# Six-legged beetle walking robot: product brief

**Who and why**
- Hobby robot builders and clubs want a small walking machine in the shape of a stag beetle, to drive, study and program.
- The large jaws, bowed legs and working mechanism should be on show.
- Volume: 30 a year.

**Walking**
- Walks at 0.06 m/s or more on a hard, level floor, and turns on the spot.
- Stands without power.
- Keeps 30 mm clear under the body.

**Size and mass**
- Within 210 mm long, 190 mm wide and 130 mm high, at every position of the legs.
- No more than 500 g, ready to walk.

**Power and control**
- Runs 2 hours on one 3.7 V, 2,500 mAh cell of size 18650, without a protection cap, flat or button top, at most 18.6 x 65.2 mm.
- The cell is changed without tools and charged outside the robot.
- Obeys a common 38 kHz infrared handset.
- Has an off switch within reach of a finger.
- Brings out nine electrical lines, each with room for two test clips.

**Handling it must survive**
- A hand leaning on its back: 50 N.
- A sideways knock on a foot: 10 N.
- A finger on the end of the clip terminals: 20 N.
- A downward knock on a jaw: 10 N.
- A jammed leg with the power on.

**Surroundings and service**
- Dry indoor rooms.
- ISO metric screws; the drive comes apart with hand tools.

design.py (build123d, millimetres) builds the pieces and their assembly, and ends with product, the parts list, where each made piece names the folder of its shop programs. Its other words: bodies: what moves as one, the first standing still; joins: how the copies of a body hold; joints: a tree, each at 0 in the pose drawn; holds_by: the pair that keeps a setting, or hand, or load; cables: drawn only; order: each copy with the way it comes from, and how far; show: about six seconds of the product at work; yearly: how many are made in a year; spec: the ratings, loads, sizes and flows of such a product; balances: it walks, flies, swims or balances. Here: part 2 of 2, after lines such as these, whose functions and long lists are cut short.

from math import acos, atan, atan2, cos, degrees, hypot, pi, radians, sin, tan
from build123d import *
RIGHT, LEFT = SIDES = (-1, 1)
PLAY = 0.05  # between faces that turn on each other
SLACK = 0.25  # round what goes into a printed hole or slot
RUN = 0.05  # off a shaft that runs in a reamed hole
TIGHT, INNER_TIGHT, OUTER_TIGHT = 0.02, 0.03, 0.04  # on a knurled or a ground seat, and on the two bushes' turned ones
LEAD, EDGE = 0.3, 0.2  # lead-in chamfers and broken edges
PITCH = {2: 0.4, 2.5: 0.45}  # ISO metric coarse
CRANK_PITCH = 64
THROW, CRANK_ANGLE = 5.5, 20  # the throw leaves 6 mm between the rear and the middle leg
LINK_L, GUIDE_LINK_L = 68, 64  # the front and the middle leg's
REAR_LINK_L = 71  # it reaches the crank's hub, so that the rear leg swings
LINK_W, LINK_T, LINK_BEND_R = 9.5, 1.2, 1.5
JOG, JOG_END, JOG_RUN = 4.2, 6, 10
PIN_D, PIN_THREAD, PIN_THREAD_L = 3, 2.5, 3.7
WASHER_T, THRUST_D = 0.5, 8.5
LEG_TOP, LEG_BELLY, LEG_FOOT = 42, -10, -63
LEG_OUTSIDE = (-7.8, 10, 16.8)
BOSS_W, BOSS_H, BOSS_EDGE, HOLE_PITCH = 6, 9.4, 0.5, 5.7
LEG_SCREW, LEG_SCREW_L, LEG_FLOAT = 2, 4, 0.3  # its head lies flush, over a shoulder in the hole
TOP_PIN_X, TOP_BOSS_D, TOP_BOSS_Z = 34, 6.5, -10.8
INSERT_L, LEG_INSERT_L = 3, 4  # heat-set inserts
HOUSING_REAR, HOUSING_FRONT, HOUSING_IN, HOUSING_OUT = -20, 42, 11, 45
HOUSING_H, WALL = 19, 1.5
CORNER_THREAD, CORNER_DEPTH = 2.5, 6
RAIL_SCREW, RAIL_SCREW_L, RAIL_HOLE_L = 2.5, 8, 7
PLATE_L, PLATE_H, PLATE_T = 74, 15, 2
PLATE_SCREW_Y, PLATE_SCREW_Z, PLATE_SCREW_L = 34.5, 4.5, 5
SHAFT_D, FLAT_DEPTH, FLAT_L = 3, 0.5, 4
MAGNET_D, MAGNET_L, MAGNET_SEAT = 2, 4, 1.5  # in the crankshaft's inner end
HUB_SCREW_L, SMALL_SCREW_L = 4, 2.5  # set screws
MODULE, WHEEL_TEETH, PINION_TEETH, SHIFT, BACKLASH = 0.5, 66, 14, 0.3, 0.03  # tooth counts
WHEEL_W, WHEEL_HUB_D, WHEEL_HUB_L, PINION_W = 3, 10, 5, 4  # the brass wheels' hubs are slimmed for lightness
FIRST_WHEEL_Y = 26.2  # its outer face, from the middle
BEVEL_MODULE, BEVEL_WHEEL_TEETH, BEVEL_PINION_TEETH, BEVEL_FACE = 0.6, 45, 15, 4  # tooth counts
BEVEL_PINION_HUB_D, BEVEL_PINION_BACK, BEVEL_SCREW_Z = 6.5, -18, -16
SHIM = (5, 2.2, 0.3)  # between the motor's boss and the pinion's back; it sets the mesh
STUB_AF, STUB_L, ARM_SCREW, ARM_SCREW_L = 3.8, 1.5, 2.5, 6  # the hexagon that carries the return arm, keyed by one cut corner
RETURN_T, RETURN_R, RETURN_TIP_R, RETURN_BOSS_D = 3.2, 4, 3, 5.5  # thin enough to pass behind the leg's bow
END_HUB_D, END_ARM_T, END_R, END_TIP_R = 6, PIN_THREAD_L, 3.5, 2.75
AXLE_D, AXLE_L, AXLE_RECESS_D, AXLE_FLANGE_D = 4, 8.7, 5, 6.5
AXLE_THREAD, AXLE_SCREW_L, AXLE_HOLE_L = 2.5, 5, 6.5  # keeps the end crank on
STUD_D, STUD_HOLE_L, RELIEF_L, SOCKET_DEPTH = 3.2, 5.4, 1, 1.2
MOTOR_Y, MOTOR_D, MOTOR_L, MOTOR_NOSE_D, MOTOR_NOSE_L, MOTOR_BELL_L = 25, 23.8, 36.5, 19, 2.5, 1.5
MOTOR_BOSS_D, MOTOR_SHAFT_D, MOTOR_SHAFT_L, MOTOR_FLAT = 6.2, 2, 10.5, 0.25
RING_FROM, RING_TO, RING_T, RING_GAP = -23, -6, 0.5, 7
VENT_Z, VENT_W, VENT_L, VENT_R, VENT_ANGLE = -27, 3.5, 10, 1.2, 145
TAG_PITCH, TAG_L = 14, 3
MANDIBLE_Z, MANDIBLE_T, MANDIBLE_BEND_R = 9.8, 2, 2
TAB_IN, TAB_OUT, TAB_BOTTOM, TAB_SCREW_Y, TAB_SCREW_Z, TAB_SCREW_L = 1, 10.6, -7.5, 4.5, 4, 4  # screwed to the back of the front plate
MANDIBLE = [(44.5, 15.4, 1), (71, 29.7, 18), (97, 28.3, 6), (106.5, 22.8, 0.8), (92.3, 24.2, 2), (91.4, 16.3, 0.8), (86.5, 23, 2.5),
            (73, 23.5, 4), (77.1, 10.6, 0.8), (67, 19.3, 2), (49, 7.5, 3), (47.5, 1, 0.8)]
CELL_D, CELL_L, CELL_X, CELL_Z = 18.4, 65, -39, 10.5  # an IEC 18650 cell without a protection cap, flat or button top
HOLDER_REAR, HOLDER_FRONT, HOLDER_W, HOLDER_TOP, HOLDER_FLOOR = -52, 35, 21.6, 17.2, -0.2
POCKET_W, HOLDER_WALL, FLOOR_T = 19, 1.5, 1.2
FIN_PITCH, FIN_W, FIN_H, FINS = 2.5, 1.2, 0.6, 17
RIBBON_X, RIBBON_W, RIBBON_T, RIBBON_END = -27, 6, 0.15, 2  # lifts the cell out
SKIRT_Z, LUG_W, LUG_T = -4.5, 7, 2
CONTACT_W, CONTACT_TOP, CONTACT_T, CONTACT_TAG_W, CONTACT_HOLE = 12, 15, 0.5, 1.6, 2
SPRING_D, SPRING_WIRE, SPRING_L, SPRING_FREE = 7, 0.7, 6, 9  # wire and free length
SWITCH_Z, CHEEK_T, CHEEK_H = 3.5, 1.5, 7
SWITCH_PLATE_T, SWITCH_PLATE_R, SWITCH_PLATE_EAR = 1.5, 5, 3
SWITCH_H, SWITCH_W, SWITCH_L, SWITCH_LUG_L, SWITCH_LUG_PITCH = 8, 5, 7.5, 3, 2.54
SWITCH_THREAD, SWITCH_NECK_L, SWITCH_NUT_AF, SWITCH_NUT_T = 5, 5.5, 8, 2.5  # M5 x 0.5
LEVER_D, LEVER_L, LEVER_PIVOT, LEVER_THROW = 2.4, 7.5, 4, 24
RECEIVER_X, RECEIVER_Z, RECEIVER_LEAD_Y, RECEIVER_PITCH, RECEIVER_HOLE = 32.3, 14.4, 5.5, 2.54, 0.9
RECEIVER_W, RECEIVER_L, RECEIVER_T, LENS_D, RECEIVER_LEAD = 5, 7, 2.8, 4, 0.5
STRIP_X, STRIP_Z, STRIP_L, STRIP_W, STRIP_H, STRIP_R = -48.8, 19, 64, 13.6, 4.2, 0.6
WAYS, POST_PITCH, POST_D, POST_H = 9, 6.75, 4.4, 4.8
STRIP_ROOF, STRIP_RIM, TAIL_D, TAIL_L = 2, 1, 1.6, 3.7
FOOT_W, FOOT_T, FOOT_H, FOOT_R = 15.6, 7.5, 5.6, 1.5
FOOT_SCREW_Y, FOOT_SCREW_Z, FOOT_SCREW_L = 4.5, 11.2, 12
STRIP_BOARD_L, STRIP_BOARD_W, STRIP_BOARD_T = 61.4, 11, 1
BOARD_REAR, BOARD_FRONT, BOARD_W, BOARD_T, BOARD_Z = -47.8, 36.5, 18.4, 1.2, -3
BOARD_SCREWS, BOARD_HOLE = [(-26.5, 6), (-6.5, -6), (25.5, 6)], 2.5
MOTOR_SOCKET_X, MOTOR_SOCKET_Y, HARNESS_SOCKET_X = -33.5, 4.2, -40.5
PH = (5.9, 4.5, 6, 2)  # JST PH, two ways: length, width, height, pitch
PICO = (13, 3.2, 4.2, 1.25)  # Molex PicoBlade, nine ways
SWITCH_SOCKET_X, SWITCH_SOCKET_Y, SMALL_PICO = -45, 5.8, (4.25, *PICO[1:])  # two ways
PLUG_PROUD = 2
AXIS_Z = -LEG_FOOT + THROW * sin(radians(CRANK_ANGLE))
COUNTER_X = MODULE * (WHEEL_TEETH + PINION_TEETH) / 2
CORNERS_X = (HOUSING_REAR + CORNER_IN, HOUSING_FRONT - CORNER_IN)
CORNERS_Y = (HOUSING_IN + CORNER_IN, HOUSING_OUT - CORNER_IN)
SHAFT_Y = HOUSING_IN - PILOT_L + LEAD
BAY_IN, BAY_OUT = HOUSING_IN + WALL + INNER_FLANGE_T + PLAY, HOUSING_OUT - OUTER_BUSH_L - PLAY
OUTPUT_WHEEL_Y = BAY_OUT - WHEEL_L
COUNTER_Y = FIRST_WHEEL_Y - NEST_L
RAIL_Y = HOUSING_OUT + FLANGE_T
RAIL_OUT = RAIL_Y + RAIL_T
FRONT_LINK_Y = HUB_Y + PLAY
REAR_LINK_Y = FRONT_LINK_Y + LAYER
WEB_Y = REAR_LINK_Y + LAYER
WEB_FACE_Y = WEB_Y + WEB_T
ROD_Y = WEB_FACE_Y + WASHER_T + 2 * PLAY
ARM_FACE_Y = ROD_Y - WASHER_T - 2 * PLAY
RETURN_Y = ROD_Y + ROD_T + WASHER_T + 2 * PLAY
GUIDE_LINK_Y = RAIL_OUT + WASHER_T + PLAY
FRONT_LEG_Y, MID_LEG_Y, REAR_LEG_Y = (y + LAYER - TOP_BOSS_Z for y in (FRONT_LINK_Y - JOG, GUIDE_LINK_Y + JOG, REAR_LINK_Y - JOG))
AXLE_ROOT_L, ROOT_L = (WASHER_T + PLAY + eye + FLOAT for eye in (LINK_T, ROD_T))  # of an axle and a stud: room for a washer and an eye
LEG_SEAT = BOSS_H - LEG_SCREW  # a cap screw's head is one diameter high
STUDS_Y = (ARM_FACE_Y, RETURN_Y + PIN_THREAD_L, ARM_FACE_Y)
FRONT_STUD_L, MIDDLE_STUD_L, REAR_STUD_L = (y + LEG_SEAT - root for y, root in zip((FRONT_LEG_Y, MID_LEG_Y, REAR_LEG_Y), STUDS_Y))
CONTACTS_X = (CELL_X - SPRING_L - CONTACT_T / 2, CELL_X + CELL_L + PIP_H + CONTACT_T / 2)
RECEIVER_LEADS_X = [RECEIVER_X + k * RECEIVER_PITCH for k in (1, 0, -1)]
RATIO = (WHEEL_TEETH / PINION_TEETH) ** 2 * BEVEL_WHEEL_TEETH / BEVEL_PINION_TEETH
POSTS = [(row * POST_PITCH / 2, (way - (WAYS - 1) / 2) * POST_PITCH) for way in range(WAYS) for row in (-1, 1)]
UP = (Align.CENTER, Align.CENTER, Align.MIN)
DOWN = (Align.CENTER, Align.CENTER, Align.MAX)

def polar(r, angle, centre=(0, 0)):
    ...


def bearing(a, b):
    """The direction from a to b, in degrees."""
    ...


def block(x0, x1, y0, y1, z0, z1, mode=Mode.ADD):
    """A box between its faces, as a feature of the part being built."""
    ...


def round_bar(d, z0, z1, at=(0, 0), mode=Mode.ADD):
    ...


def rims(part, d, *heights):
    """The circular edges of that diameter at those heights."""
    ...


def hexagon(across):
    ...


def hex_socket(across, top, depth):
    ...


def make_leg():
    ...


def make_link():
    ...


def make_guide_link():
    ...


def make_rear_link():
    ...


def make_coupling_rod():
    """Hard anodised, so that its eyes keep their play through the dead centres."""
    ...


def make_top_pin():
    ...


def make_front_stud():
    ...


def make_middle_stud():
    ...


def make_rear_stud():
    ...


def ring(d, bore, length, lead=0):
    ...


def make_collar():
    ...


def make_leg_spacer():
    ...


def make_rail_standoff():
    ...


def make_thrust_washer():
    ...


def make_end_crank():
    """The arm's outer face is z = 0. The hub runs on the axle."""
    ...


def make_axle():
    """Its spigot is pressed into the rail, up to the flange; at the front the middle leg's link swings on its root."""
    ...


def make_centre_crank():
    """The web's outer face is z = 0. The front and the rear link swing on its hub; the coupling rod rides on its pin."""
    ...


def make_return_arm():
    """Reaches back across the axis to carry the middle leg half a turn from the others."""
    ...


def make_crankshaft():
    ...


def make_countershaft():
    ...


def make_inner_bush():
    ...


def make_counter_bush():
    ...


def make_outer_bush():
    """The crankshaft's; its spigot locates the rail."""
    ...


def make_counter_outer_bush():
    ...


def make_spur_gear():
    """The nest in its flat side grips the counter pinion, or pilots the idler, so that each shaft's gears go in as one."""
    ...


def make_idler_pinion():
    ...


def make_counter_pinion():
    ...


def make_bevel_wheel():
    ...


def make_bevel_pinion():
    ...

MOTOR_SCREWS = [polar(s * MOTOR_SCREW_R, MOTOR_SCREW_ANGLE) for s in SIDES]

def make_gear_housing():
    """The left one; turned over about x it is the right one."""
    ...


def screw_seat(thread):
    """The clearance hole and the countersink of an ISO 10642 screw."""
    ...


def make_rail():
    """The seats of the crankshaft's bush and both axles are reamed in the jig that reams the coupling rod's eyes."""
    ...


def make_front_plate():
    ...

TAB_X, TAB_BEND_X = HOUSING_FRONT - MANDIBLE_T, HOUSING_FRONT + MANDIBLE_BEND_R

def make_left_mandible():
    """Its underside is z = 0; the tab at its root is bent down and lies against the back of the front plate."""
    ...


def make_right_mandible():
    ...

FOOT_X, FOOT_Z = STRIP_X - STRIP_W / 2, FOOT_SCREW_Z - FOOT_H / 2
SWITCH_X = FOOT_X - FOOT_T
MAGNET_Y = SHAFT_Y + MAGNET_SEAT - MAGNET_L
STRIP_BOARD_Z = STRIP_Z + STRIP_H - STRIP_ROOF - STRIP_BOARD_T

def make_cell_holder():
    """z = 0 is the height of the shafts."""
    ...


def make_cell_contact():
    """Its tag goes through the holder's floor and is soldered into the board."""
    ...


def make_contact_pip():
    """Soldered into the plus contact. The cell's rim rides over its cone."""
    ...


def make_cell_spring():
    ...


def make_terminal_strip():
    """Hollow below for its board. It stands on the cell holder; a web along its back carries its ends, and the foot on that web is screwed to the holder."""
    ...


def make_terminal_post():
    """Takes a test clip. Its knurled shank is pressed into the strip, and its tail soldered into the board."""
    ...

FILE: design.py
def switch_plate_outline():
    """Round the switch's neck, with two ears above it, along -x."""
    ears = [(SWITCH_Z - FOOT_SCREW_Z, s * FOOT_SCREW_Y) for s in SIDES]
    with BuildSketch(mode=Mode.PRIVATE) as outline:
        with BuildLine():
            lean = bearing((0, 0), ears[1]) - degrees(acos((SWITCH_PLATE_R - SWITCH_PLATE_EAR) / hypot(*ears[1])))
            nose = ThreePointArc(polar(SWITCH_PLATE_R, -lean), (SWITCH_PLATE_R, 0), polar(SWITCH_PLATE_R, lean))
            tips = [CenterArc(ear, SWITCH_PLATE_EAR, s * lean, s * (180 - lean)) for s, ear in zip(SIDES, ears)]
            for end, tip in enumerate(tips):
                Line(nose @ end, tip @ 0)
            Line(tips[0] @ 1, tips[1] @ 1)
        make_face()
        Circle((SWITCH_THREAD + SLACK) / 2, mode=Mode.SUBTRACT)
        with Locations(*ears):
            Circle(screw_seat(2)[0] / 2, mode=Mode.SUBTRACT)
    return outline.sketch


def make_switch_plate():
    """The switch's nut clamps it in a closed hole, metal on metal; the strip's screws hold it on the strip's foot."""
    with BuildPart() as plate:
        extrude(switch_plate_outline(), SWITCH_PLATE_T, dir=(0, 0, 1))
    return plate.part


def make_strip_board():
    with BuildPart() as board:
        Box(STRIP_BOARD_W, STRIP_BOARD_L, STRIP_BOARD_T, align=UP)
        with Locations(*POSTS):
            Hole(TAIL_D / 2 + 0.1)
    return board.part


def make_control_board():
    with BuildPart() as board:
        block(BOARD_REAR, BOARD_FRONT, -BOARD_W / 2, BOARD_W / 2, 0, BOARD_T)
        with Locations(*BOARD_SCREWS):
            Hole(BOARD_HOLE / 2)
        with Locations(*[(x, 0) for x in CONTACTS_X]):
            Hole(CONTACT_HOLE / 2)
        with Locations(*[(x, -RECEIVER_LEAD_Y) for x in RECEIVER_LEADS_X]):
            Hole(RECEIVER_HOLE / 2)
    return board.part


# ---------------------------------------------------------------- bought parts

def make_motor_can():
    """The motor's mounting face is z = 0 and its shaft points along z."""
    front = -MOTOR_NOSE_L - MOTOR_BELL_L
    with BuildPart() as can:
        round_bar(MOTOR_D, -MOTOR_L, front)
        fillet(rims(can, MOTOR_D, -MOTOR_L), 1)
        round_bar(MOTOR_D - 2, -MOTOR_L + 2, front, mode=Mode.SUBTRACT)
        round_bar(MOTOR_BOSS_D, -MOTOR_L - 2, -MOTOR_L)
        round_bar(MOTOR_SHAFT_D, -MOTOR_L - 1, front, mode=Mode.SUBTRACT)
        with BuildSketch(Plane((0, 0, VENT_Z), x_dir=(*polar(1, VENT_ANGLE + 90), 0), z_dir=(*polar(1, VENT_ANGLE), 0))):
            RectangleRounded(VENT_L, VENT_W, VENT_R)
        extrude(amount=MOTOR_D, both=True, mode=Mode.SUBTRACT)
        with Locations((0, 0, -MOTOR_L)), PolarLocations(MOTOR_D / 2, 2):  # the staked seams of the brush end
            Box(0.6, 1.2, MOTOR_L + RING_FROM, align=UP, mode=Mode.SUBTRACT)
        with Locations((0, 0, -MOTOR_L)), GridLocations(TAG_PITCH, 0, 2, 1):
            Box(0.5, 2, TAG_L, align=DOWN)
    return can.part


def make_motor_bell():
    with BuildPart() as bell:
        round_bar(MOTOR_D, -MOTOR_NOSE_L - MOTOR_BELL_L, -MOTOR_NOSE_L)
        fillet(rims(bell, MOTOR_D, -MOTOR_NOSE_L), 0.6)
        round_bar(MOTOR_NOSE_D, -MOTOR_NOSE_L, 0)
        round_bar(MOTOR_BOSS_D - RUN, 0, 1.6)
        Hole(MOTOR_SHAFT_D / 2)
        with Locations(*MOTOR_SCREWS):
            Hole(1)
    return bell.part


def make_motor_ring():
    """The split flux ring; its gap lies on x."""
    with BuildPart() as band:
        round_bar(MOTOR_D + 2 * RING_T, RING_FROM, RING_TO)
        Hole(MOTOR_D / 2)
        block(0, MOTOR_D, -RING_GAP / 2, RING_GAP / 2, RING_FROM, RING_TO, Mode.SUBTRACT)
    return band.part


def make_motor_rotor():
    with BuildPart() as rotor:
        round_bar(MOTOR_SHAFT_D - 0.02, -MOTOR_L - 0.9, MOTOR_SHAFT_L)
        round_bar(MOTOR_D - 6, -MOTOR_L + 2.1, RING_TO)
        round_bar(MOTOR_BOSS_D, RING_TO, -MOTOR_NOSE_L - MOTOR_BELL_L - 0.1)
        block(-1, 1, MOTOR_SHAFT_D / 2 - MOTOR_FLAT, MOTOR_SHAFT_D, 2.5, MOTOR_SHAFT_L, Mode.SUBTRACT)
    return rotor.part


def make_cell():
    with BuildPart() as cell:
        round_bar(CELL_D, 0, CELL_L - 1.2)
        chamfer(cell.edges().filter_by(GeomType.CIRCLE), 0.4)
        round_bar(6.6, CELL_L - 1.2, CELL_L)
    return cell.part


def make_pull_ribbon():
    """Glued to the right wall; it passes under the cell, and its end hangs over the left wall."""
    inner, outer, top = (POCKET_W - RIBBON_T) / 2, (HOLDER_W + RIBBON_T) / 2 + FIN_H + PLAY, HOLDER_TOP + 2 * RIBBON_T
    with BuildPart() as ribbon:
        with BuildSketch(Plane.YZ):
            with BuildLine():
                Line((-inner, HOLDER_TOP), (-inner, CELL_Z))
                ThreePointArc((-inner, CELL_Z), (0, CELL_Z - inner), (inner, CELL_Z))
                FilletPolyline((inner, CELL_Z), (inner, top), (outer, top), (outer, RIBBON_END), radius=3 * RIBBON_T)
            trace(line_width=RIBBON_T)
        extrude(amount=RIBBON_W / 2, both=True)
    return ribbon.part


def make_remote_receiver():
    """It lies on z = 0 with its lens up; the leads are bent down to the board."""
    with BuildPart() as receiver:
        Box(RECEIVER_W, RECEIVER_L, RECEIVER_T, align=UP)
        with Locations((0, (LENS_D - RECEIVER_L) / 2 + LEAD, RECEIVER_T)):
            Sphere(LENS_D / 2)
        for x in (x - RECEIVER_X for x in RECEIVER_LEADS_X):
            half = RECEIVER_LEAD / 2
            block(x - half, x + half, RECEIVER_L / 2, RECEIVER_LEAD_Y + half, RECEIVER_T / 2 - RECEIVER_LEAD, RECEIVER_T / 2)
            block(x - half, x + half, RECEIVER_LEAD_Y - half, RECEIVER_LEAD_Y + half, BOARD_Z - BOARD_T - 1 - RECEIVER_Z, RECEIVER_T / 2)
    return receiver.part


def make_stop_switch():
    """The face that bears on the panel is z = 0; the lever swings along x."""
    with BuildPart() as switch:
        Box(SWITCH_H, SWITCH_W, SWITCH_L, align=DOWN)
        round_bar(SWITCH_THREAD, 0, SWITCH_NECK_L)
        round_bar(LEVER_D + 1, LEVER_PIVOT, SWITCH_NECK_L, mode=Mode.SUBTRACT)
        with Locations((0, 0, LEVER_PIVOT)):
            Sphere(LEVER_D / 2 + LEAD + PLAY, mode=Mode.SUBTRACT)
        with Locations((0, 0, -SWITCH_L)), GridLocations(SWITCH_LUG_PITCH, 0, 3, 1):
            Box(0.5, 1.5, SWITCH_LUG_L, align=DOWN)
    return switch.part


def make_stop_lever():
    with BuildPart() as lever:
        Sphere(LEVER_D / 2 + LEAD)
        round_bar(LEVER_D, 0, LEVER_L)
        fillet(rims(lever, LEVER_D, LEVER_L), 1)
    return lever.part


def make_switch_nut():
    """ISO 4035"""
    with BuildPart() as nut:
        extrude(Face(hexagon(SWITCH_NUT_AF)), SWITCH_NUT_T, dir=(0, 0, 1))
        Hole(SWITCH_THREAD / 2)
    return nut.part


def make_index_magnet():
    """Magnetised across its axis, and glued in with north toward the middle leg's pin."""
    with BuildPart() as magnet:
        round_bar(MAGNET_D, 0, MAGNET_L)
    return magnet.part


def socket(length, width, height, pitch):
    """A shrouded header; the slot in one wall keys the plug."""
    with BuildPart() as header:
        Box(width, length, height, align=UP)
        block(0.5 - width / 2, width / 2 - 0.5, 0.5 - length / 2, length / 2 - 0.5, 1.5, height, Mode.SUBTRACT)
        block(0, width, -pitch / 2, pitch / 2, 2.5, height, Mode.SUBTRACT)
    return header.part


def plug(length, width, height, pitch):
    with BuildPart() as housing:
        with Locations((0, 0, 1.5)):
            Box(width - 1 + TIGHT, length - 1 + TIGHT, height - 1.5, align=UP)
        block(-width / 2, width / 2, -length / 2, length / 2, height, height + PLUG_PROUD)
        block(0, width / 2, 0.1 - pitch / 2, pitch / 2 - 0.1, 2.6, height)
    return housing.part


def pan_screw(d, length):
    """ISO 7045"""
    with BuildPart() as screw:
        round_bar(2 * d, 0, 0.8 * d)
        fillet(rims(screw, 2 * d, 0.8 * d), 0.4 * d)
        round_bar(d, -length, 0)
        with Locations((0, 0, 0.8 * d)), PolarLocations(0, 2, angular_range=180):
            Box(1.1 * d, 0.25 * d, 0.45 * d, align=DOWN, mode=Mode.SUBTRACT)
    return screw.part


def cap_screw(d, length):
    """ISO 4762"""
    with BuildPart() as screw:
        round_bar(1.9 * d, 0, d)
        chamfer(rims(screw, 1.9 * d, d), 0.08 * d)
        round_bar(d, -length, 0)
        hex_socket(0.75 * d, d, 0.55 * d)
    return screw.part


def button_screw(d, length):
    """ISO 7380"""
    with BuildPart() as screw:
        round_bar(1.88 * d, 0, 0.56 * d)
        fillet(rims(screw, 1.88 * d, 0.56 * d), 0.48 * d)
        round_bar(d, -length, 0)
        hex_socket(0.6 * d, 0.56 * d, 0.35 * d)
    return screw.part


def countersunk_screw(d, length):
    """ISO 10642"""
    with BuildPart() as screw:
        Cone(d / 2, 1.12 * d, 0.62 * d, align=DOWN)
        round_bar(d, -length, -0.62 * d)
        hex_socket(0.62 * d, 0, 0.44 * d)
    return screw.part


def set_screw(d, length):
    """ISO 4026"""
    with BuildPart() as screw:
        round_bar(d, -length, 0)
        chamfer(rims(screw, d, -length), 0.12 * d)
        hex_socket(0.48 * d, 0, 1.15)
    return screw.part


def heat_insert(d, length):
    with BuildPart() as insert:
        round_bar(d + 1, -length, 0)
        Hole(d / 2)
    return insert.part


# ---------------------------------------------------------------- the pose

def on(side, y, at=(0, 0), turn=0, inward=False):
    """A place on one side: at = (x, height over the shafts), z outward or inward, x turned up from forward."""
    along = polar(1, turn)
    return Location(Plane((at[0], side * y, AXIS_Z + at[1]), x_dir=(along[0], 0, along[1]), z_dir=(0, -side if inward else side, 0)))


def facing(x, y, z, way, x_dir=(0, 1, 0)):
    return Location(Plane((x, y, AXIS_Z + z), x_dir=x_dir, z_dir=way))


def stance(pin, anchor, link_l):
    """A leg that rides on its rear hole, with its link to the anchor: the middle hole, the top pin and the leg's direction."""
    arm, span = hypot(TOP_PIN_X, HOLE_PITCH), hypot(anchor[0] - pin[0], anchor[1] - pin[1])
    opening = degrees(acos((arm ** 2 + span ** 2 - link_l ** 2) / (2 * arm * span)))
    towards = bearing(pin, anchor) + (opening if anchor[0] > pin[0] else -opening)
    up = towards + degrees(atan2(HOLE_PITCH, TOP_PIN_X))
    return polar(HOLE_PITCH, up - 90, pin), polar(arm, towards, pin), up


CENTRE, FRONT, REAR, COUNTER = (0, 0), (CRANK_PITCH, 0), (-CRANK_PITCH, 0), (COUNTER_X, 0)
END_ANGLE = CRANK_ANGLE + 180
ROD_PIN, FRONT_PIN, REAR_PIN = (polar(THROW, END_ANGLE, axis) for axis in (CENTRE, FRONT, REAR))
MID_PIN = polar(THROW, CRANK_ANGLE)
LEG_PINS = (FRONT_PIN, MID_PIN, REAR_PIN)
LEGS = [(FRONT_LEG_Y, *stance(FRONT_PIN, CENTRE, LINK_L)), (MID_LEG_Y, *stance(MID_PIN, FRONT, GUIDE_LINK_L)), (REAR_LEG_Y, *stance(REAR_PIN, CENTRE, REAR_LINK_L))]
FRONT_TOP, MID_TOP, REAR_TOP = (top for y, hole, top, up in LEGS)
FORE, AFT, ABOVE, BELOW = (1, 0, 0), (-1, 0, 0), (0, 0, 1), (0, 0, -1)
PARTS_Z = BOARD_Z - BOARD_T

if __name__ == "__main__":
    housing, rail, standoff = make_gear_housing(), make_rail(), make_rail_standoff()
    crank_bush, counter_bush, collar = make_inner_bush(), make_counter_bush(), make_collar()
    spigot_bush, plain_bush = make_outer_bush(), make_counter_outer_bush()
    can, bell, flux_ring, rotor = make_motor_can(), make_motor_bell(), make_motor_ring(), make_motor_rotor()
    bevel_pinion, bevel_wheel, spur_gear = make_bevel_pinion(), make_bevel_wheel(), make_spur_gear()
    idler_pinion, counter_pinion = make_idler_pinion(), make_counter_pinion()
    crankshaft, countershaft = make_crankshaft(), make_countershaft()
    centre_crank, return_arm, end_crank = make_centre_crank(), make_return_arm(), make_end_crank()
    axle, magnet = make_axle(), make_index_magnet()
    rod, leg = make_coupling_rod(), make_leg()
    front_link, guide_link, rear_link = make_link(), make_guide_link(), make_rear_link()
    front_stud, middle_stud, rear_stud = make_front_stud(), make_middle_stud(), make_rear_stud()
    top_pin, spacer = make_top_pin(), make_leg_spacer()
    thrust_washer, washer, shim = make_thrust_washer(), ring(7, 3.2, WASHER_T), ring(*SHIM)
    contact, post, motor_socket, motor_plug = make_cell_contact(), make_terminal_post(), socket(*PH), plug(*PH)
    small_screw, foot_screw = pan_screw(2, 5), pan_screw(2, FOOT_SCREW_L)
    lug_screw, tab_screw = pan_screw(CORNER_THREAD, 6), pan_screw(2, TAB_SCREW_L)
    rail_screw, plate_screw = countersunk_screw(RAIL_SCREW, RAIL_SCREW_L), countersunk_screw(2, PLATE_SCREW_L)
    hub_screw, grub_screw = set_screw(2.5, HUB_SCREW_L), set_screw(2, SMALL_SCREW_L)
    motor_screw, leg_screw = cap_screw(2, 5), cap_screw(LEG_SCREW, LEG_SCREW_L)
    axle_screw, arm_screw = button_screw(AXLE_THREAD, AXLE_SCREW_L), countersunk_screw(ARM_SCREW, ARM_SCREW_L)
    leg_insert, holder_insert = heat_insert(PIN_THREAD, LEG_INSERT_L), heat_insert(2, INSERT_L)

    motors = [facing(HOUSING_REAR, s * MOTOR_Y, 0, FORE) for s in SIDES]
    wheels = [place for s in SIDES for place in (on(s, FIRST_WHEEL_Y, COUNTER, 90, inward=True), on(s, OUTPUT_WHEEL_Y, CENTRE, 90))]
    arms = [on(s, RETURN_Y, ROD_PIN, CRANK_ANGLE) for s in SIDES]
    board_holes = [facing(x, -y, BOARD_Z, BELOW) for x, y in BOARD_SCREWS]
    foot_holes = [facing(FOOT_X, s * FOOT_SCREW_Y, FOOT_SCREW_Z, AFT) for s in SIDES]
    motor_sockets = [facing(MOTOR_SOCKET_X, s * MOTOR_SOCKET_Y, PARTS_Z, BELOW, FORE) for s in SIDES]
    harness_socket = facing(HARNESS_SOCKET_X, 0, PARTS_Z, BELOW, FORE)
    switch_socket = facing(SWITCH_SOCKET_X, -SWITCH_SOCKET_Y, PARTS_Z, BELOW, FORE)
    switch_place = facing(SWITCH_X, 0, SWITCH_Z, AFT, BELOW)
    thrust_faces = [(FRONT_LINK_Y + LINK_T + PLAY, CENTRE), (REAR_LINK_Y + LINK_T + PLAY, CENTRE), (WEB_FACE_Y, ROD_PIN),
                    (RETURN_Y - WASHER_T, ROD_PIN), (ARM_FACE_Y + PLAY, FRONT_PIN), (ARM_FACE_Y + PLAY, REAR_PIN)]

    assembly = Compound(children=[
        facing(0, 0, 0, ABOVE, FORE) * make_cell_holder(),  # Cell holder-1
        *[facing(0, 0, 0, (0, 0, s), FORE) * housing for s in SIDES],  # Gear housing
        facing(HOUSING_FRONT, 0, 0, FORE) * make_front_plate(),  # Front plate-1
        facing(0, 0, MANDIBLE_Z, ABOVE, FORE) * make_right_mandible(),  # Right mandible-1
        facing(0, 0, MANDIBLE_Z, ABOVE, FORE) * make_left_mandible(),  # Left mandible-1
        *[on(s, RAIL_Y) * rail for s in SIDES],  # Rail
        *[on(s, HOUSING_OUT, (x, 0)) * standoff for s in SIDES for x in CORNERS_X],  # Rail standoff
        *[on(s, HOUSING_IN + WALL) * crank_bush for s in SIDES],  # Inner bush
        *[on(s, HOUSING_IN + WALL, COUNTER) * counter_bush for s in SIDES],  # Counter bush
        *[on(s, HOUSING_OUT) * spigot_bush for s in SIDES],  # Outer bush
        *[on(s, HOUSING_OUT, COUNTER) * plain_bush for s in SIDES],  # Counter outer bush
        *[place * can for place in motors],  # Motor can
        *[place * bell for place in motors],  # Motor bell
        *[place * Rot(0, 0, 90 + s * 70) * flux_ring for s, place in zip(SIDES, motors)],  # Motor ring
        *[place * rotor for place in motors],  # Motor rotor
        *[facing(0, s * MOTOR_Y, 0, FORE, ABOVE) * bevel_pinion for s in SIDES],  # Bevel pinion
        *[facing(BEVEL_PINION_BACK, s * MOTOR_Y, 0, AFT) * shim for s in SIDES],  # Pinion shim
        *[on(s, MOTOR_Y, CENTRE, turn) * bevel_wheel for s, turn in zip(SIDES, (180 / BEVEL_WHEEL_TEETH, 0))],  # Bevel wheel
        *[on(s, BAY_IN) * idler_pinion for s in SIDES],  # Idler pinion
        *[on(s, COUNTER_Y, COUNTER) * counter_pinion for s in SIDES],  # Counter pinion
        *[place * spur_gear for place in wheels],  # Spur gear
        *[on(s, SHAFT_Y, COUNTER, 90) * countershaft for s in SIDES],  # Countershaft
        *[on(s, SHAFT_Y, CENTRE, 90) * crankshaft for s in SIDES],  # Crankshaft
        *[on(s, MAGNET_Y) * magnet for s in SIDES],  # Index magnet
        *[on(s, RAIL_OUT + PLAY) * collar for s in SIDES],  # Collar
        *[on(s, WEB_FACE_Y, CENTRE, END_ANGLE) * centre_crank for s in SIDES],  # Centre crank
        *[place * return_arm for place in arms],  # Return arm
        *[on(s, ARM_FACE_Y, axis, END_ANGLE) * end_crank for s in SIDES for axis in (FRONT, REAR)],  # End crank
        *[on(s, RAIL_OUT, axis) * axle for s in SIDES for axis in (FRONT, REAR)],  # Axle
        *[on(s, RAIL_OUT + AXLE_L, axis) * axle_screw for s in SIDES for axis in (FRONT, REAR)],  # Axle screw
        *[on(s, ROD_Y, ROD_PIN) * rod for s in SIDES],  # Coupling rod
        *[on(s, FRONT_LINK_Y + LINK_T, CENTRE, bearing(CENTRE, FRONT_TOP), inward=True) * front_link for s in SIDES],  # Link
        *[on(s, GUIDE_LINK_Y, FRONT, bearing(FRONT, MID_TOP)) * guide_link for s in SIDES],  # Guide link
        *[on(s, REAR_LINK_Y + LINK_T, CENTRE, bearing(CENTRE, REAR_TOP), inward=True) * rear_link for s in SIDES],  # Rear link
        *[on(s, y, hole, up) * leg for s in SIDES for y, hole, top, up in LEGS],  # Leg
        *[on(s, y + TOP_BOSS_Z, top, inward=True) * leg_insert for s in SIDES for y, hole, top, up in LEGS],  # Leg insert
        *[on(s, y + TOP_BOSS_Z, top, inward=True) * top_pin for s in SIDES for y, hole, top, up in LEGS],  # Top pin
        *[on(s, y + TOP_BOSS_Z - PLAY - WASHER_T, top) * washer for s in SIDES for y, hole, top, up in LEGS],  # Top washer
        *[on(s, STUDS_Y[0], FRONT_PIN) * front_stud for s in SIDES],  # Front stud
        *[on(s, STUDS_Y[1], MID_PIN) * middle_stud for s in SIDES],  # Middle stud
        *[on(s, STUDS_Y[2], REAR_PIN) * rear_stud for s in SIDES],  # Rear stud
        *[on(s, ARM_FACE_Y + ROOT_L, pin) * washer for s in SIDES for pin in (FRONT_PIN, REAR_PIN)],  # Rod washer
        *[on(s, FRONT_LEG_Y, REAR_PIN) * spacer for s in SIDES],  # Leg spacer
        *[on(s, y + LEG_SEAT, pin) * leg_screw for s in SIDES for (y, hole, top, up), pin in zip(LEGS, LEG_PINS)],  # Leg screw
        *[on(s, y, at) * thrust_washer for s in SIDES for y, at in thrust_faces],  # Thrust washer
        *[place * Location((SHAFT_D / 2 - FLAT_DEPTH + HUB_SCREW_L, 0, WHEEL_W + WHEEL_HUB_L / 2), (0, 90, 0)) * hub_screw for place in wheels],  # Gear set screw
        *[facing(BEVEL_SCREW_Z, s * MOTOR_Y, MOTOR_SHAFT_D / 2 - MOTOR_FLAT + SMALL_SCREW_L, ABOVE) * grub_screw for s in SIDES],  # Pinion set screw
        *[place * Pos(0, 0, RETURN_T - PLAY) * arm_screw for place in arms],  # Arm screw
        *[place * Pos(y, z, WALL) * motor_screw for place in motors for y, z in MOTOR_SCREWS],  # Motor screw
        *[on(s, RAIL_OUT - PLAY, (x, 0)) * rail_screw for s in SIDES for x in CORNERS_X],  # Rail screw
        *[facing(HOUSING_FRONT + PLATE_T - PLAY, s * PLATE_SCREW_Y, z * PLATE_SCREW_Z, FORE) * plate_screw for s in SIDES for z in SIDES],  # Plate screw

        *[facing(CORNERS_X[0], s * CORNERS_Y[0], -HOUSING_H / 2 - LUG_T, BELOW) * lug_screw for s in SIDES],  # Lug screw
        *[place * holder_insert for place in board_holes + foot_holes],  # Holder insert
        *[place * Pos(0, 0, BOARD_T) * small_screw for place in board_holes],  # Board screw
        *[place * Pos(0, 0, FOOT_T + SWITCH_PLATE_T) * foot_screw for place in foot_holes],  # Strip screw
        *[facing(TAB_X, s * TAB_SCREW_Y, z * TAB_SCREW_Z, AFT) * tab_screw for s in SIDES for z in SIDES],  # Mandible screw
        facing(STRIP_X, 0, STRIP_Z, ABOVE, FORE) * make_terminal_strip(),  # Terminal strip-1
        *[facing(STRIP_X + x, y, STRIP_Z + STRIP_H, ABOVE) * post for x, y in POSTS],  # Terminal post
        facing(STRIP_X, 0, STRIP_BOARD_Z + STRIP_BOARD_T, BELOW, FORE) * make_strip_board(),  # Strip board-1
        facing(0, 0, BOARD_Z, BELOW, FORE) * make_control_board(),  # Control board-1
        *[place * motor_socket for place in motor_sockets],  # Motor socket
        *[place * motor_plug for place in motor_sockets],  # Motor plug
        harness_socket * socket(*PICO),  # Harness socket-1
        harness_socket * plug(*PICO),  # Harness plug-1
        switch_socket * socket(*SMALL_PICO),  # Switch socket-1
        switch_socket * plug(*SMALL_PICO),  # Switch plug-1
        switch_place * make_switch_plate(),  # Switch plate-1
        switch_place * make_stop_switch(),  # Stop switch-1
        switch_place * Location((0, 0, LEVER_PIVOT), (0, LEVER_THROW / 2, 0)) * make_stop_lever(),  # Stop lever-1
        switch_place * Pos(0, 0, SWITCH_PLATE_T) * make_switch_nut(),  # Switch nut-1
        facing(RECEIVER_X, 0, RECEIVER_Z, ABOVE, FORE) * make_remote_receiver(),  # Remote receiver-1
        *[facing(x - CONTACT_T / 2, 0, 0, FORE) * contact for x in CONTACTS_X],  # Cell contact
        facing(CONTACTS_X[1] - CONTACT_T / 2, 0, CELL_Z, AFT) * make_contact_pip(),  # Contact pip-1
        facing(RIBBON_X, 0, 0, ABOVE, FORE) * make_pull_ribbon(),  # Pull ribbon-1
        facing(CELL_X - SPRING_L, 0, CELL_Z, FORE) * make_cell_spring(),  # Cell spring-1
        facing(CELL_X, 0, CELL_Z, FORE) * make_cell(),  # Cell-1
    ])

# ---------------------------------------------------------------- the product

def point(side, y, at):
    return [at[0], side * y, AXIS_Z + at[1]]


def one_side(side):
    """Bodies, joints, joins and order of assembly of the right or the left half."""
    hand, first = ("right", 0) if side == RIGHT else ("left", 1)
    out, inward, across = [0, side, 0], [0, -side, 0], [0, 1, 0]

    def copies(name, count=1):
        return [f"{name}-{first * count + k + 1}" for k in range(count)]

    def hinge(name, carrier, y, at):
        return {"name": f"{hand} {name}", "type": "hinge", "on": f"{hand} {carrier}" if carrier else "frame", "moves": f"{hand} {name}", "at": point(side, y, at), "axis": across}

    def loop(a, b, y, at):
        return {"between": [f"{hand} {a}", f"{hand} {b}"], "at": point(side, y, at), "axis": across}

    def put(what, way, travel):
        return {"put": what if isinstance(what, list) else [what], "from": list(way), "travel": travel}

    def dropped(what, forward):
        return {"put": [what], "path": [[forward, 0, 0], [0, 0, 30]]}

    housing, rail, can, bell, flux_ring, rotor = (copies(n)[0] for n in ("Gear housing", "Rail", "Motor can", "Motor bell", "Motor ring", "Motor rotor"))
    bevel_pinion, bevel_wheel, idler, counter = (copies(n)[0] for n in ("Bevel pinion", "Bevel wheel", "Idler pinion", "Counter pinion"))
    crankshaft, countershaft, web, arm, rod = (copies(n)[0] for n in ("Crankshaft", "Countershaft", "Centre crank", "Return arm", "Coupling rod"))
    front_link, guide_link, rear_link, collar, shim = (copies(n)[0] for n in ("Link", "Guide link", "Rear link", "Collar", "Pinion shim"))
    pinion_screw, arm_screw, spacer, magnet = (copies(n)[0] for n in ("Pinion set screw", "Arm screw", "Leg spacer", "Index magnet"))
    (first_wheel, output_wheel), gear_screws = copies("Spur gear", 2), copies("Gear set screw", 2)
    axles, cranks, studs = copies("Axle", 2), copies("End crank", 2), copies("Front stud") + copies("Middle stud") + copies("Rear stud")
    bushes = copies("Inner bush") + copies("Counter bush"), copies("Outer bush") + copies("Counter outer bush")
    thrust, rod_washers, leg_screws = copies("Thrust washer", 6), copies("Rod washer", 2), copies("Leg screw", 3)
    legs, inserts, pins, pin_washers = (copies(n, 3) for n in ("Leg", "Leg insert", "Top pin", "Top washer"))
    bodies = {
        "rotor": [rotor, bevel_pinion, pinion_screw, shim],
        "idler": [idler, bevel_wheel],
        "countershaft": [countershaft, counter, first_wheel, gear_screws[0]],
        "crank": [crankshaft, output_wheel, gear_screws[1], collar, magnet, web, arm, arm_screw, *thrust[:4], studs[1], leg_screws[1]],
        "rod": [rod],
        "front crank": [cranks[0], thrust[4], studs[0], rod_washers[0], leg_screws[0]],
        "rear crank": [cranks[1], thrust[5], studs[2], rod_washers[1], spacer, leg_screws[2]],
        "front link": [front_link], "guide link": [guide_link], "rear link": [rear_link],
        **{f"{place} leg": list(parts) for place, *parts in zip(("front", "middle", "rear"), legs, inserts, pins, pin_washers)}}
    stage = -WHEEL_TEETH / PINION_TEETH
    return {
        "bodies": {f"{hand} {name}": parts for name, parts in bodies.items()},
        "joints": [
            hinge("crank", None, HOUSING_OUT, CENTRE), hinge("countershaft", None, HOUSING_OUT, COUNTER), hinge("idler", None, MOTOR_Y, CENTRE),
            {**hinge("rotor", None, MOTOR_Y, (HOUSING_REAR, 0)), "axis": list(FORE)},
            hinge("rod", "crank", ROD_Y, ROD_PIN), hinge("front crank", None, WEB_Y, FRONT), hinge("rear crank", None, WEB_Y, REAR),
            hinge("front leg", "front crank", FRONT_LEG_Y + BOSS_H / 2, FRONT_PIN), hinge("middle leg", "crank", MID_LEG_Y + BOSS_H / 2, MID_PIN),
            hinge("rear leg", "rear crank", REAR_LEG_Y + BOSS_H / 2, REAR_PIN),
            hinge("front link", "crank", FRONT_LINK_Y, CENTRE), hinge("rear link", "crank", REAR_LINK_Y, CENTRE), hinge("guide link", None, GUIDE_LINK_Y, FRONT)],
        "loops": [
            loop("rod", "front crank", ROD_Y, FRONT_PIN), loop("rod", "rear crank", ROD_Y, REAR_PIN),
            loop("front link", "front leg", FRONT_LINK_Y - JOG, FRONT_TOP), loop("guide link", "middle leg", GUIDE_LINK_Y + JOG, MID_TOP),
            loop("rear link", "rear leg", REAR_LINK_Y - JOG, REAR_TOP)],
        "couples": [
            {"follows": f"{hand} countershaft", "drive": f"{hand} crank", "ratio": stage, "between": [counter, output_wheel]},
            {"follows": f"{hand} idler", "drive": f"{hand} countershaft", "ratio": stage, "between": [idler, first_wheel]},
            {"follows": f"{hand} rotor", "drive": f"{hand} idler", "ratio": -side * BEVEL_WHEEL_TEETH / BEVEL_PINION_TEETH, "between": [bevel_pinion, bevel_wheel]}],
        # 1 mN m at 5,240 rpm, and 2.5 mN m at the 1 A to which the driver limits it, through 67:1 at 70%
        "drives": [{"joint": f"{hand} crank", "by": [can, rotor], "rated": round(0.001 * RATIO * 0.7, 3), "peak": round(0.0025 * RATIO * 0.7, 3), "speed": round(5240 * 6 / RATIO)}],
        "joins": [*[[insert, leg, "press"] for insert, leg in zip(inserts, legs)],  # knurled, and melted in
                  [magnet, crankshaft, "glue"],
                  *[[bush, housing, "press"] for pair in bushes for bush in pair], *[[axle, rail, "press"] for axle in axles],
                  [bevel_wheel, idler, "press"], [counter, first_wheel, "press"], [web, crankshaft, "press"]],
        "order": [
            {"group": f"{hand} crank gears", "steps": [{"put": [idler]}, put(bevel_wheel, inward, 12), put(output_wheel, out, 5)]},
            {"group": f"{hand} counter gears", "steps": [{"put": [first_wheel]}, put(counter, out, 5)]},
            {"group": f"{hand} crank", "steps": [{"put": [web]}, *[put(part, inward, 6) for part in (thrust[1], rear_link, thrust[0], front_link)],
                                                 put(crankshaft, inward, 8), put(collar, inward, 48), put(magnet, inward, 5)]},
            *[{"group": crank, "steps": [{"put": [crank]}, put(pin, out, 6)]} for crank, pin in zip((cranks[0], arm, cranks[1]), studs)],
            *[{"group": leg, "steps": [{"put": [leg]}, put(insert, inward, 6)]} for leg, insert in zip(legs, inserts)],
            {"group": rail, "steps": [{"put": [rail]}, put(axles, out, 5)]},
            {"group": f"{hand} side", "steps": [
                # The bushes are pressed into the empty housing, where a reamer can size each pair in line.
                {"put": [housing]}, put(bushes[0], out, 40), put(bushes[1], out, 10),
                put([can, bell, flux_ring, rotor], AFT, 15), put(copies("Motor screw", 2), FORE, 70),
                dropped(shim, 9.5), dropped(bevel_pinion, 9.5), put(pinion_screw, ABOVE, 15),
                put(copies("Rail standoff", 2), out, 5), put(f"@{rail}", out, 8), put(copies("Rail screw", 2), out, 12), put(guide_link, out, 12),
                dropped(f"@{hand} crank gears", 4.5), put(f"@{hand} crank", out, 55), put(gear_screws[1], ABOVE, 20),
                dropped(f"@{hand} counter gears", 2.5), put(countershaft, out, 45), put(gear_screws[0], ABOVE, 20),
                put([f"@{crank}" for crank in cranks], out, 12), put(copies("Axle screw", 2), out, 10),
                put([thrust[2], *thrust[4:]], out, 18), put(rod, out, 18), put(thrust[3], out, 8),
                put(f"@{arm}", out, 8), put(arm_screw, out, 10),
                put([*rod_washers, *pin_washers], out, 16), put(spacer, out, 16), put([f"@{leg}" for leg in legs], out, 20),
                put(leg_screws, out, 10), put(pins, inward, 8)]}]}


def lead(d, finish, *way):
    return {"d": d, "finish": finish, "through": [["frame", [x, y, AXIS_Z + z], list(heading)] for (x, y, z), heading in way]}


def motor_lead(side, pole):
    plug_y, tag_y, tag_x = side * MOTOR_SOCKET_Y + pole * PH[3] / 2, side * MOTOR_Y + pole * TAG_PITCH / 2, HOUSING_REAR - MOTOR_L - TAG_L / 2
    plug_z, low = PARTS_Z - PH[2] - PLUG_PROUD, PARTS_Z - PH[2] - PLUG_PROUD - 6 + side * pole
    return lead(1.2, "red plastic" if pole > 0 else "black plastic", ((MOTOR_SOCKET_X, plug_y, plug_z), BELOW),
                ((MOTOR_SOCKET_X - 3, plug_y + side * 6, low), (-0.6, 0.8 * side, 0)), ((tag_x + 6, tag_y, low), AFT), ((tag_x, tag_y, low + 6), ABOVE), ((tag_x, tag_y, -1), ABOVE))


def harness_lead(way):
    y, plug_z, reach = (way - (WAYS - 1) / 2) * PICO[3], PARTS_Z - PICO[2] - PLUG_PROUD, (HARNESS_SOCKET_X - STRIP_X) / 2
    return lead(0.8, "black plastic", ((STRIP_X, y, STRIP_BOARD_Z), BELOW), ((STRIP_X, y, plug_z), BELOW), ((STRIP_X + reach, y, plug_z - reach), FORE), ((HARNESS_SOCKET_X, y, plug_z), ABOVE))


def switch_lead(way):
    """From the middle or the lower lug, round the strip's harness, to the plug."""
    s, lug_x, plug_z = 2 * way - 1, SWITCH_X + SWITCH_L + SWITCH_LUG_L / 2, PARTS_Z - PICO[2] - PLUG_PROUD
    y, wide = -SWITCH_SOCKET_Y + s * PICO[3] / 2, -BOARD_W / 2 - 3 + s
    return lead(0.8, "black plastic", ((lug_x, s, SWITCH_Z - way * SWITCH_LUG_PITCH), BELOW), ((lug_x, s, PARTS_Z), BELOW), ((STRIP_X - 3, wide, plug_z), (0.7, -0.4, -0.6)),
                ((SWITCH_SOCKET_X, y - 3, plug_z - 3 - way), (0, 1, 0)), ((SWITCH_SOCKET_X, y, plug_z), ABOVE))


def made(name, material, finish):
    return {name: {"folder": name.lower().replace(" ", "_"), "material": material, "finish": finish}}


def thread(d, start, end, male=False):
    return {"male": male, "d": d, "pitch": PITCH[d], "from": list(start), "to": list(end)}


def numbered(name, count):
    return [f"{name}-{k + 1}" for k in range(count)]


HALVES = [one_side(s) for s in SIDES]
SHEET, ALLOY, HARD_ALLOY, BRASS = "aluminium 5052-H32", "aluminium 6061-T6", "aluminium 7075-T6", "brass C360"
STEEL = "alloy steel 42CrMo4"  # the bar is bought quenched and tempered, 42CrMo4+QT with 900 MPa yield
BRONZE, ACETAL, NYLON = "phosphor bronze", "acetal (POM)", "PA12"
GREY, BLUE_GREY, GOLD = "#77766e aluminium", "#8a99a3 steel", "#a8841e brass"
MOTOR = "brushed DC motor 23.8 x 36.5, 3 V 0.45 A, 5240 rpm"  # 47 g with its flux ring
SWITCH = "sub-miniature toggle switch SMTS-102, 3 A, with detent"
PIECES = {}
for entry in [
        ("Leg", NYLON, "#9a1c1e paint"), ("Cell holder", NYLON, "black plastic"), ("Terminal strip", NYLON, "black plastic"),
        ("Gear housing", ALLOY, "#8c8c8a aluminium"), ("Rail", ALLOY, "#9a9896 aluminium"), ("Front plate", SHEET, "#7d8185 aluminium"),
        *[(name, SHEET, "#cfccbd aluminium") for name in ("Right mandible", "Left mandible")],
        *[(name, SHEET, GREY) for name in ("Link", "Guide link", "Rear link")], ("Coupling rod", SHEET, "#77766e hard anodised aluminium"),
        ("Spur gear", BRASS, GOLD), *[(name, BRASS, "brass") for name in ("Idler pinion", "Counter pinion", "Top pin")],
        *[(name, BRONZE, "bronze") for name in ("Inner bush", "Counter bush")], *[(name, BRONZE, "#b08d2e bronze") for name in ("Outer bush", "Counter outer bush")],
        *[(name, STEEL, "steel") for name in ("Crankshaft", "Countershaft")],
        *[(name, STEEL, BLUE_GREY) for name in ("Centre crank", "Axle", "Front stud", "Middle stud", "Rear stud")],
        ("End crank", HARD_ALLOY, "#8a99a3 hard anodised aluminium"), ("Return arm", HARD_ALLOY, "aluminium"),
        *[(name, SHEET, "aluminium") for name in ("Rail standoff", "Switch plate")],
        *[(name, ACETAL, "#8a99a3 plastic") for name in ("Collar", "Leg spacer", "Thrust washer")],
        ("Terminal post", ALLOY, "tin"), *[(name, BRONZE, "nickel") for name in ("Cell contact", "Contact pip")], ("Cell spring", "stainless steel 304", "nickel"),
        ("Control board", "FR4", "green"), ("Strip board", "FR4", "green")]:
    PIECES |= made(*entry)
PIN_END = thread(PIN_THREAD, (0, 0, -RELIEF_L), (0, 0, -PIN_THREAD_L), male=True)
PIECES["Top pin"]["threads"] = [PIN_END]
for name, length in (("Front stud", FRONT_STUD_L), ("Middle stud", MIDDLE_STUD_L), ("Rear stud", REAR_STUD_L)):
    PIECES[name]["threads"] = [PIN_END, thread(LEG_SCREW, (0, 0, length - SOCKET_DEPTH), (0, 0, length - STUD_HOLE_L))]
PIECES["Axle"]["threads"] = [thread(AXLE_THREAD, (0, 0, AXLE_L - RELIEF_L), (0, 0, AXLE_L - AXLE_HOLE_L))]
PIECES["End crank"]["threads"] = [thread(PIN_THREAD, (THROW, 0, 0), (THROW, 0, -END_ARM_T))]
PIECES["Return arm"]["threads"] = [thread(PIN_THREAD, (2 * THROW, 0, PIN_THREAD_L), (2 * THROW, 0, 0))]
PIECES["Front plate"]["threads"] = [thread(2, (s * TAB_SCREW_Y, t * TAB_SCREW_Z, 0), (s * TAB_SCREW_Y, t * TAB_SCREW_Z, PLATE_T)) for s in SIDES for t in SIDES]
PIECES |= {
    "Bevel wheel": {"bought": "brass bevel gear, module 0.6, 45 teeth, 3:1, bore 5 H7", "finish": GOLD, "material": BRASS, "grams": 7.4},
    "Bevel pinion": {"bought": "brass bevel gear, module 0.6, 15 teeth, 3:1, bore 2 H7", "finish": "brass", "material": BRASS, "grams": 2.7,
                     "threads": [thread(2, (BEVEL_PINION_HUB_D / 2, 0, BEVEL_SCREW_Z), (MOTOR_SHAFT_D / 2 - MOTOR_FLAT, 0, BEVEL_SCREW_Z))]},
    "Pinion shim": {"bought": "NYLON M2", "finish": "grey plastic"},
    "Motor can": {"bought": MOTOR, "finish": "copper", "material": "steel", "grams": 24},
    "Motor bell": {"bought": MOTOR, "finish": "zinc steel", "material": "steel", "grams": 5.4, "threads": [thread(2, (*at, 0), (*at, -MOTOR_NOSE_L - MOTOR_BELL_L)) for at in MOTOR_SCREWS]},
    "Motor ring": {"bought": MOTOR, "finish": "zinc steel", "material": "steel", "grams": 4.6},
    "Motor rotor": {"bought": MOTOR, "finish": "blackened steel", "material": "steel", "grams": 13},
    "Cell": {"bought": "CELL 18650", "finish": "#4fae62 plastic", "grams": 44},
    "Index magnet": {"bought": "diametric NdFeB magnet 2 x 4", "finish": "nickel", "material": "steel", "grams": 0.1},
    "Motor socket": {"bought": "JST B2B-PH-K socket, 2 A", "finish": "white plastic", "material": "PA6", "grams": 0.1},
    "Motor plug": {"bought": "JST PHR-2 plug, 2 A", "finish": "white plastic", "material": "PA6", "grams": 0.1},
    "Harness socket": {"bought": "Molex PicoBlade 53047-0910 socket, 1 A", "finish": "white plastic", "material": "PA6", "grams": 0.2},
    "Harness plug": {"bought": "Molex PicoBlade 51021-0900 plug, 1 A", "finish": "white plastic", "material": "PA6", "grams": 0.2},
    "Switch socket": {"bought": "Molex PicoBlade 53047-0210 socket, 1 A", "finish": "white plastic", "material": "PA6", "grams": 0.05},
    "Switch plug": {"bought": "Molex PicoBlade 51021-0200 plug, 1 A", "finish": "white plastic", "material": "PA6", "grams": 0.05},
    "Stop switch": {"bought": SWITCH, "finish": "black plastic", "grams": 1.4,
                    "threads": [{"male": True, "d": SWITCH_THREAD, "pitch": 0.5, "from": [0, 0, 0], "to": [0, 0, SWITCH_NECK_L]}]},
    "Stop lever": {"bought": SWITCH, "finish": "chrome", "material": BRASS, "grams": 0.3}, "Switch nut": {"bought": "ISO4035 M5x0.5"},
    "Remote receiver": {"bought": "infrared receiver TSOP38238, 2.5 to 5.5 V", "finish": "black plastic", "grams": 0.3},
    "Pull ribbon": {"bought": "polyester ribbon 6 x 0.15", "finish": "black fabric", "material": "fabric", "flexible": True, "grams": 0.05},
    **{name: {"bought": "NYLON M3", "finish": "grey plastic"} for name in ("Top washer", "Rod washer")},
    "Board screw": {"bought": "ISO7045 M2x5"}, "Strip screw": {"bought": "ISO7045 M2x12"},
    "Plate screw": {"bought": "ISO10642 M2x5"}, "Mandible screw": {"bought": "ISO7045 M2x4"},
    "Motor screw": {"bought": "ISO4762 M2x5"},  # a ball-end key reaches them past the gears when a motor is changed
    "Leg screw": {"bought": "ISO4762 M2x4"}, "Axle screw": {"bought": "ISO7380 M2.5x5"}, "Arm screw": {"bought": "ISO10642 M2.5x6"},
    "Pinion set screw": {"bought": "ISO4026 M2x2.5"},
    "Gear set screw": {"bought": "ISO4026 M2.5x4"}, "Rail screw": {"bought": "ISO10642 M2.5x8"}, "Lug screw": {"bought": "ISO7045 M2.5x6"},
    "Leg insert": {"bought": "INSERT M2.5x4"}, "Holder insert": {"bought": "INSERT M2x3"}}
SOCKETS, PLUGS = ([f"Switch {part}-1", *numbered(f"Motor {part}", 2), f"Harness {part}-1"] for part in ("socket", "plug"))

product = {
    "name": "Six-legged walking robot",
    "yearly": 30,
    "pieces": PIECES,
    "bodies": {"frame": ["Cell holder-1"], **HALVES[0]["bodies"], **HALVES[1]["bodies"], "stop lever": ["Stop lever-1"]},
    "joints": [*HALVES[0]["joints"], *HALVES[1]["joints"],
               {"name": "stop", "type": "hinge", "on": "frame", "moves": "stop lever", "at": [SWITCH_X - LEVER_PIVOT, 0, AXIS_Z + SWITCH_Z], "axis": [0, 1, 0],
                "range": [0, LEVER_THROW], "holds_by": ["Stop switch-1", "Stop lever-1"]}],
    **{key: HALVES[0][key] + HALVES[1][key] for key in ("loops", "couples", "drives")},
    "joins": [*HALVES[0]["joins"], *HALVES[1]["joins"],
              *[[insert, "Cell holder-1", "press"] for insert in numbered("Holder insert", 5)],  # knurled, and melted in
              # The posts' solder is tin-bismuth, which melts at 138 C and spares the strip's nylon.
              *[[post, *hold] for post in numbered("Terminal post", len(POSTS)) for hold in (("Terminal strip-1", "press"), ("Strip board-1", "solder"))],
              *[[part, "Control board-1", "solder"] for part in (*numbered("Cell contact", 2), *SOCKETS, "Remote receiver-1")],
              # The plugs click in past a friction lock and pull out by hand
              *[[*pair, "press"] for pair in zip(PLUGS, SOCKETS)],
              ["Cell spring-1", "Cell contact-1", "solder"], ["Contact pip-1", "Cell contact-2", "solder"],
              ["Pull ribbon-1", "Cell holder-1", "glue"], ["Cell-1", "Cell holder-1", "snap"]],
    "balances": True,
    # Rail VBAT: the cell, 3.7 V, through the 2 A fuse at its plus tag, the FET against a reversed cell and the main switch's FET;
    # 0.5 A walking, 2 A at most. The board is varnished.
    # Cell protection: that fuse, and the supervisor U2, which opens the main switch under 2.93 V and closes it by itself on a fresh cell.
    # Rail AUX: from VBAT through a fuse of 0.5 A, for the strip.
    # Right motor: bridge A of the DRV8833, U6, which sets its own dead time; ramped up to 3 V mean; socket J2, a red and a black 24 AWG lead.
    # The sense resistor R6 limits it to 1 A, so a stalled motor takes 2 W until the controller misses its index and stops it.
    # Left motor: bridge B and R7, the same; socket J3, a red and a black 24 AWG lead.
    # Crank indexes: the Hall latches U4 and U5 on the control board, into the ATtiny1614. Its program, which slows the side that runs
    # ahead, is loaded through the strip's UPDI way and is no part of this design.
    # Remote receiver: on its own three leads, into the ATtiny1614; any 38 kHz handset steers it. The cell's thermistor is on the board.
    # Stop switch: socket J5, two 28 AWG leads. It holds the main switch's FET on; switched off or with a lead broken, VBAT is cut.
    # Terminal strip: AUX, the receiver's output, the serial port, UPDI, both indexes, a spare pin and ground; socket J4, nine 28 AWG leads.
    # The leads of the motors and the switch are soldered to their tags under heat-shrink sleeves, which are not drawn
    "cables": [*[motor_lead(s, pole) for s in SIDES for pole in (-1, 1)], *[harness_lead(way) for way in range(WAYS)], *[switch_lead(way) for way in range(2)]],
    "order": [
        {"group": "sprung contact", "steps": [{"put": ["Cell contact-1"]}, {"put": ["Cell spring-1"], "from": FORE, "travel": 8}]},
        {"group": "plus contact", "steps": [{"put": ["Cell contact-2"]}, {"put": ["Contact pip-1"], "from": AFT, "travel": 3}]},
        {"group": "head", "steps": [{"put": ["Front plate-1"]}, {"put": ["Right mandible-1", "Left mandible-1"], "from": ABOVE, "travel": 20},
                                    {"put": numbered("Mandible screw", 4), "from": AFT, "travel": 8}]},
        {"group": "strip", "steps": [{"put": ["Terminal strip-1"]}, {"put": numbered("Terminal post", len(POSTS)), "from": ABOVE, "travel": 8},
                                     {"put": ["Strip board-1"], "from": BELOW, "travel": 15}]},
        {"group": "switch", "steps": [{"put": ["Switch plate-1"]}, {"put": ["Stop switch-1", "Stop lever-1"], "from": FORE, "travel": 14},
                                      {"put": ["Switch nut-1"], "from": AFT, "travel": 12}]},
        {"group": "board", "steps": [{"put": ["Control board-1"]}, {"put": SOCKETS, "from": BELOW, "travel": 8}]},
        *HALVES[0]["order"], *HALVES[1]["order"],
        {"put": ["Cell holder-1"]},
        {"put": numbered("Holder insert", 5)[:3], "from": BELOW, "travel": 12},
        {"put": numbered("Holder insert", 5)[3:], "from": AFT, "travel": 6},
        {"put": ["@sprung contact", "@plus contact", "Pull ribbon-1"], "from": ABOVE, "travel": 25},
        # The contacts' tags and the receiver's leads are soldered once the board is screwed on, and unsoldered to change it.
        {"put": ["@board"], "from": BELOW, "travel": 15}, {"put": numbered("Board screw", 3), "from": BELOW, "travel": 15},
        {"put": ["Remote receiver-1"], "from": ABOVE, "travel": 25},
        # The harness is soldered to the strip, and its plug goes down the duct ahead of it; here it is put in last
        {"put": ["@strip"], "from": ABOVE, "travel": 15},
        {"put": ["@switch"], "from": AFT, "travel": 14}, {"put": numbered("Strip screw", 2), "from": AFT, "travel": 15},
        {"put": ["@right side"], "from": [0, RIGHT, 0], "travel": 40}, {"put": ["@left side"], "from": [0, LEFT, 0], "travel": 40},
        {"put": numbered("Lug screw", 2), "from": BELOW, "travel": 12},
        {"put": ["@head"], "from": FORE, "travel": 10}, {"put": numbered("Plate screw", 4), "from": FORE, "travel": 10},
        {"put": PLUGS, "from": BELOW, "travel": 10},
        {"put": ["Cell-1"], "from": ABOVE, "travel": 25}],
    "show": [{"move": {"stop": LEVER_THROW}, "seconds": 0.3}, {"move": {"left crank": 180}, "seconds": 0.6},
             {"move": {"right crank": 1080, "left crank": 1260}, "seconds": 3.6, "steady": True},
             {"move": {"right crank": 1440, "left crank": 900}, "seconds": 1.5, "steady": True}],
    "spec": {"grams": 380, "volts": 3.7, "run_hours": 2,
             # A jammed crank at the motor's stall, a sideways knock on a foot, a hand on its back, a finger on the strip's end, and a knock on a jaw
             "loads": [{"joint": "right crank", "newton_metres": round(0.0045 * RATIO * 0.7, 2)},
                       {"on": "Leg-2", "newtons": 10, "way": [0, LEFT, 0], "at": point(RIGHT, MID_LEG_Y + LEG_OUTSIDE[2], polar(LEG_FOOT + 3, LEGS[1][3], LEGS[1][1]))},
                       {"on": "Cell holder-1", "newtons": 50, "way": list(BELOW)},
                       {"on": "Terminal strip-1", "newtons": 20, "way": list(BELOW), "at": [STRIP_X, POSTS[-1][1], AXIS_Z + STRIP_Z + STRIP_H]},
                       {"on": "Left mandible-1", "newtons": 10, "way": list(BELOW), "at": [*MANDIBLE[2][:2], AXIS_Z + MANDIBLE_Z + MANDIBLE_T]}]},
}
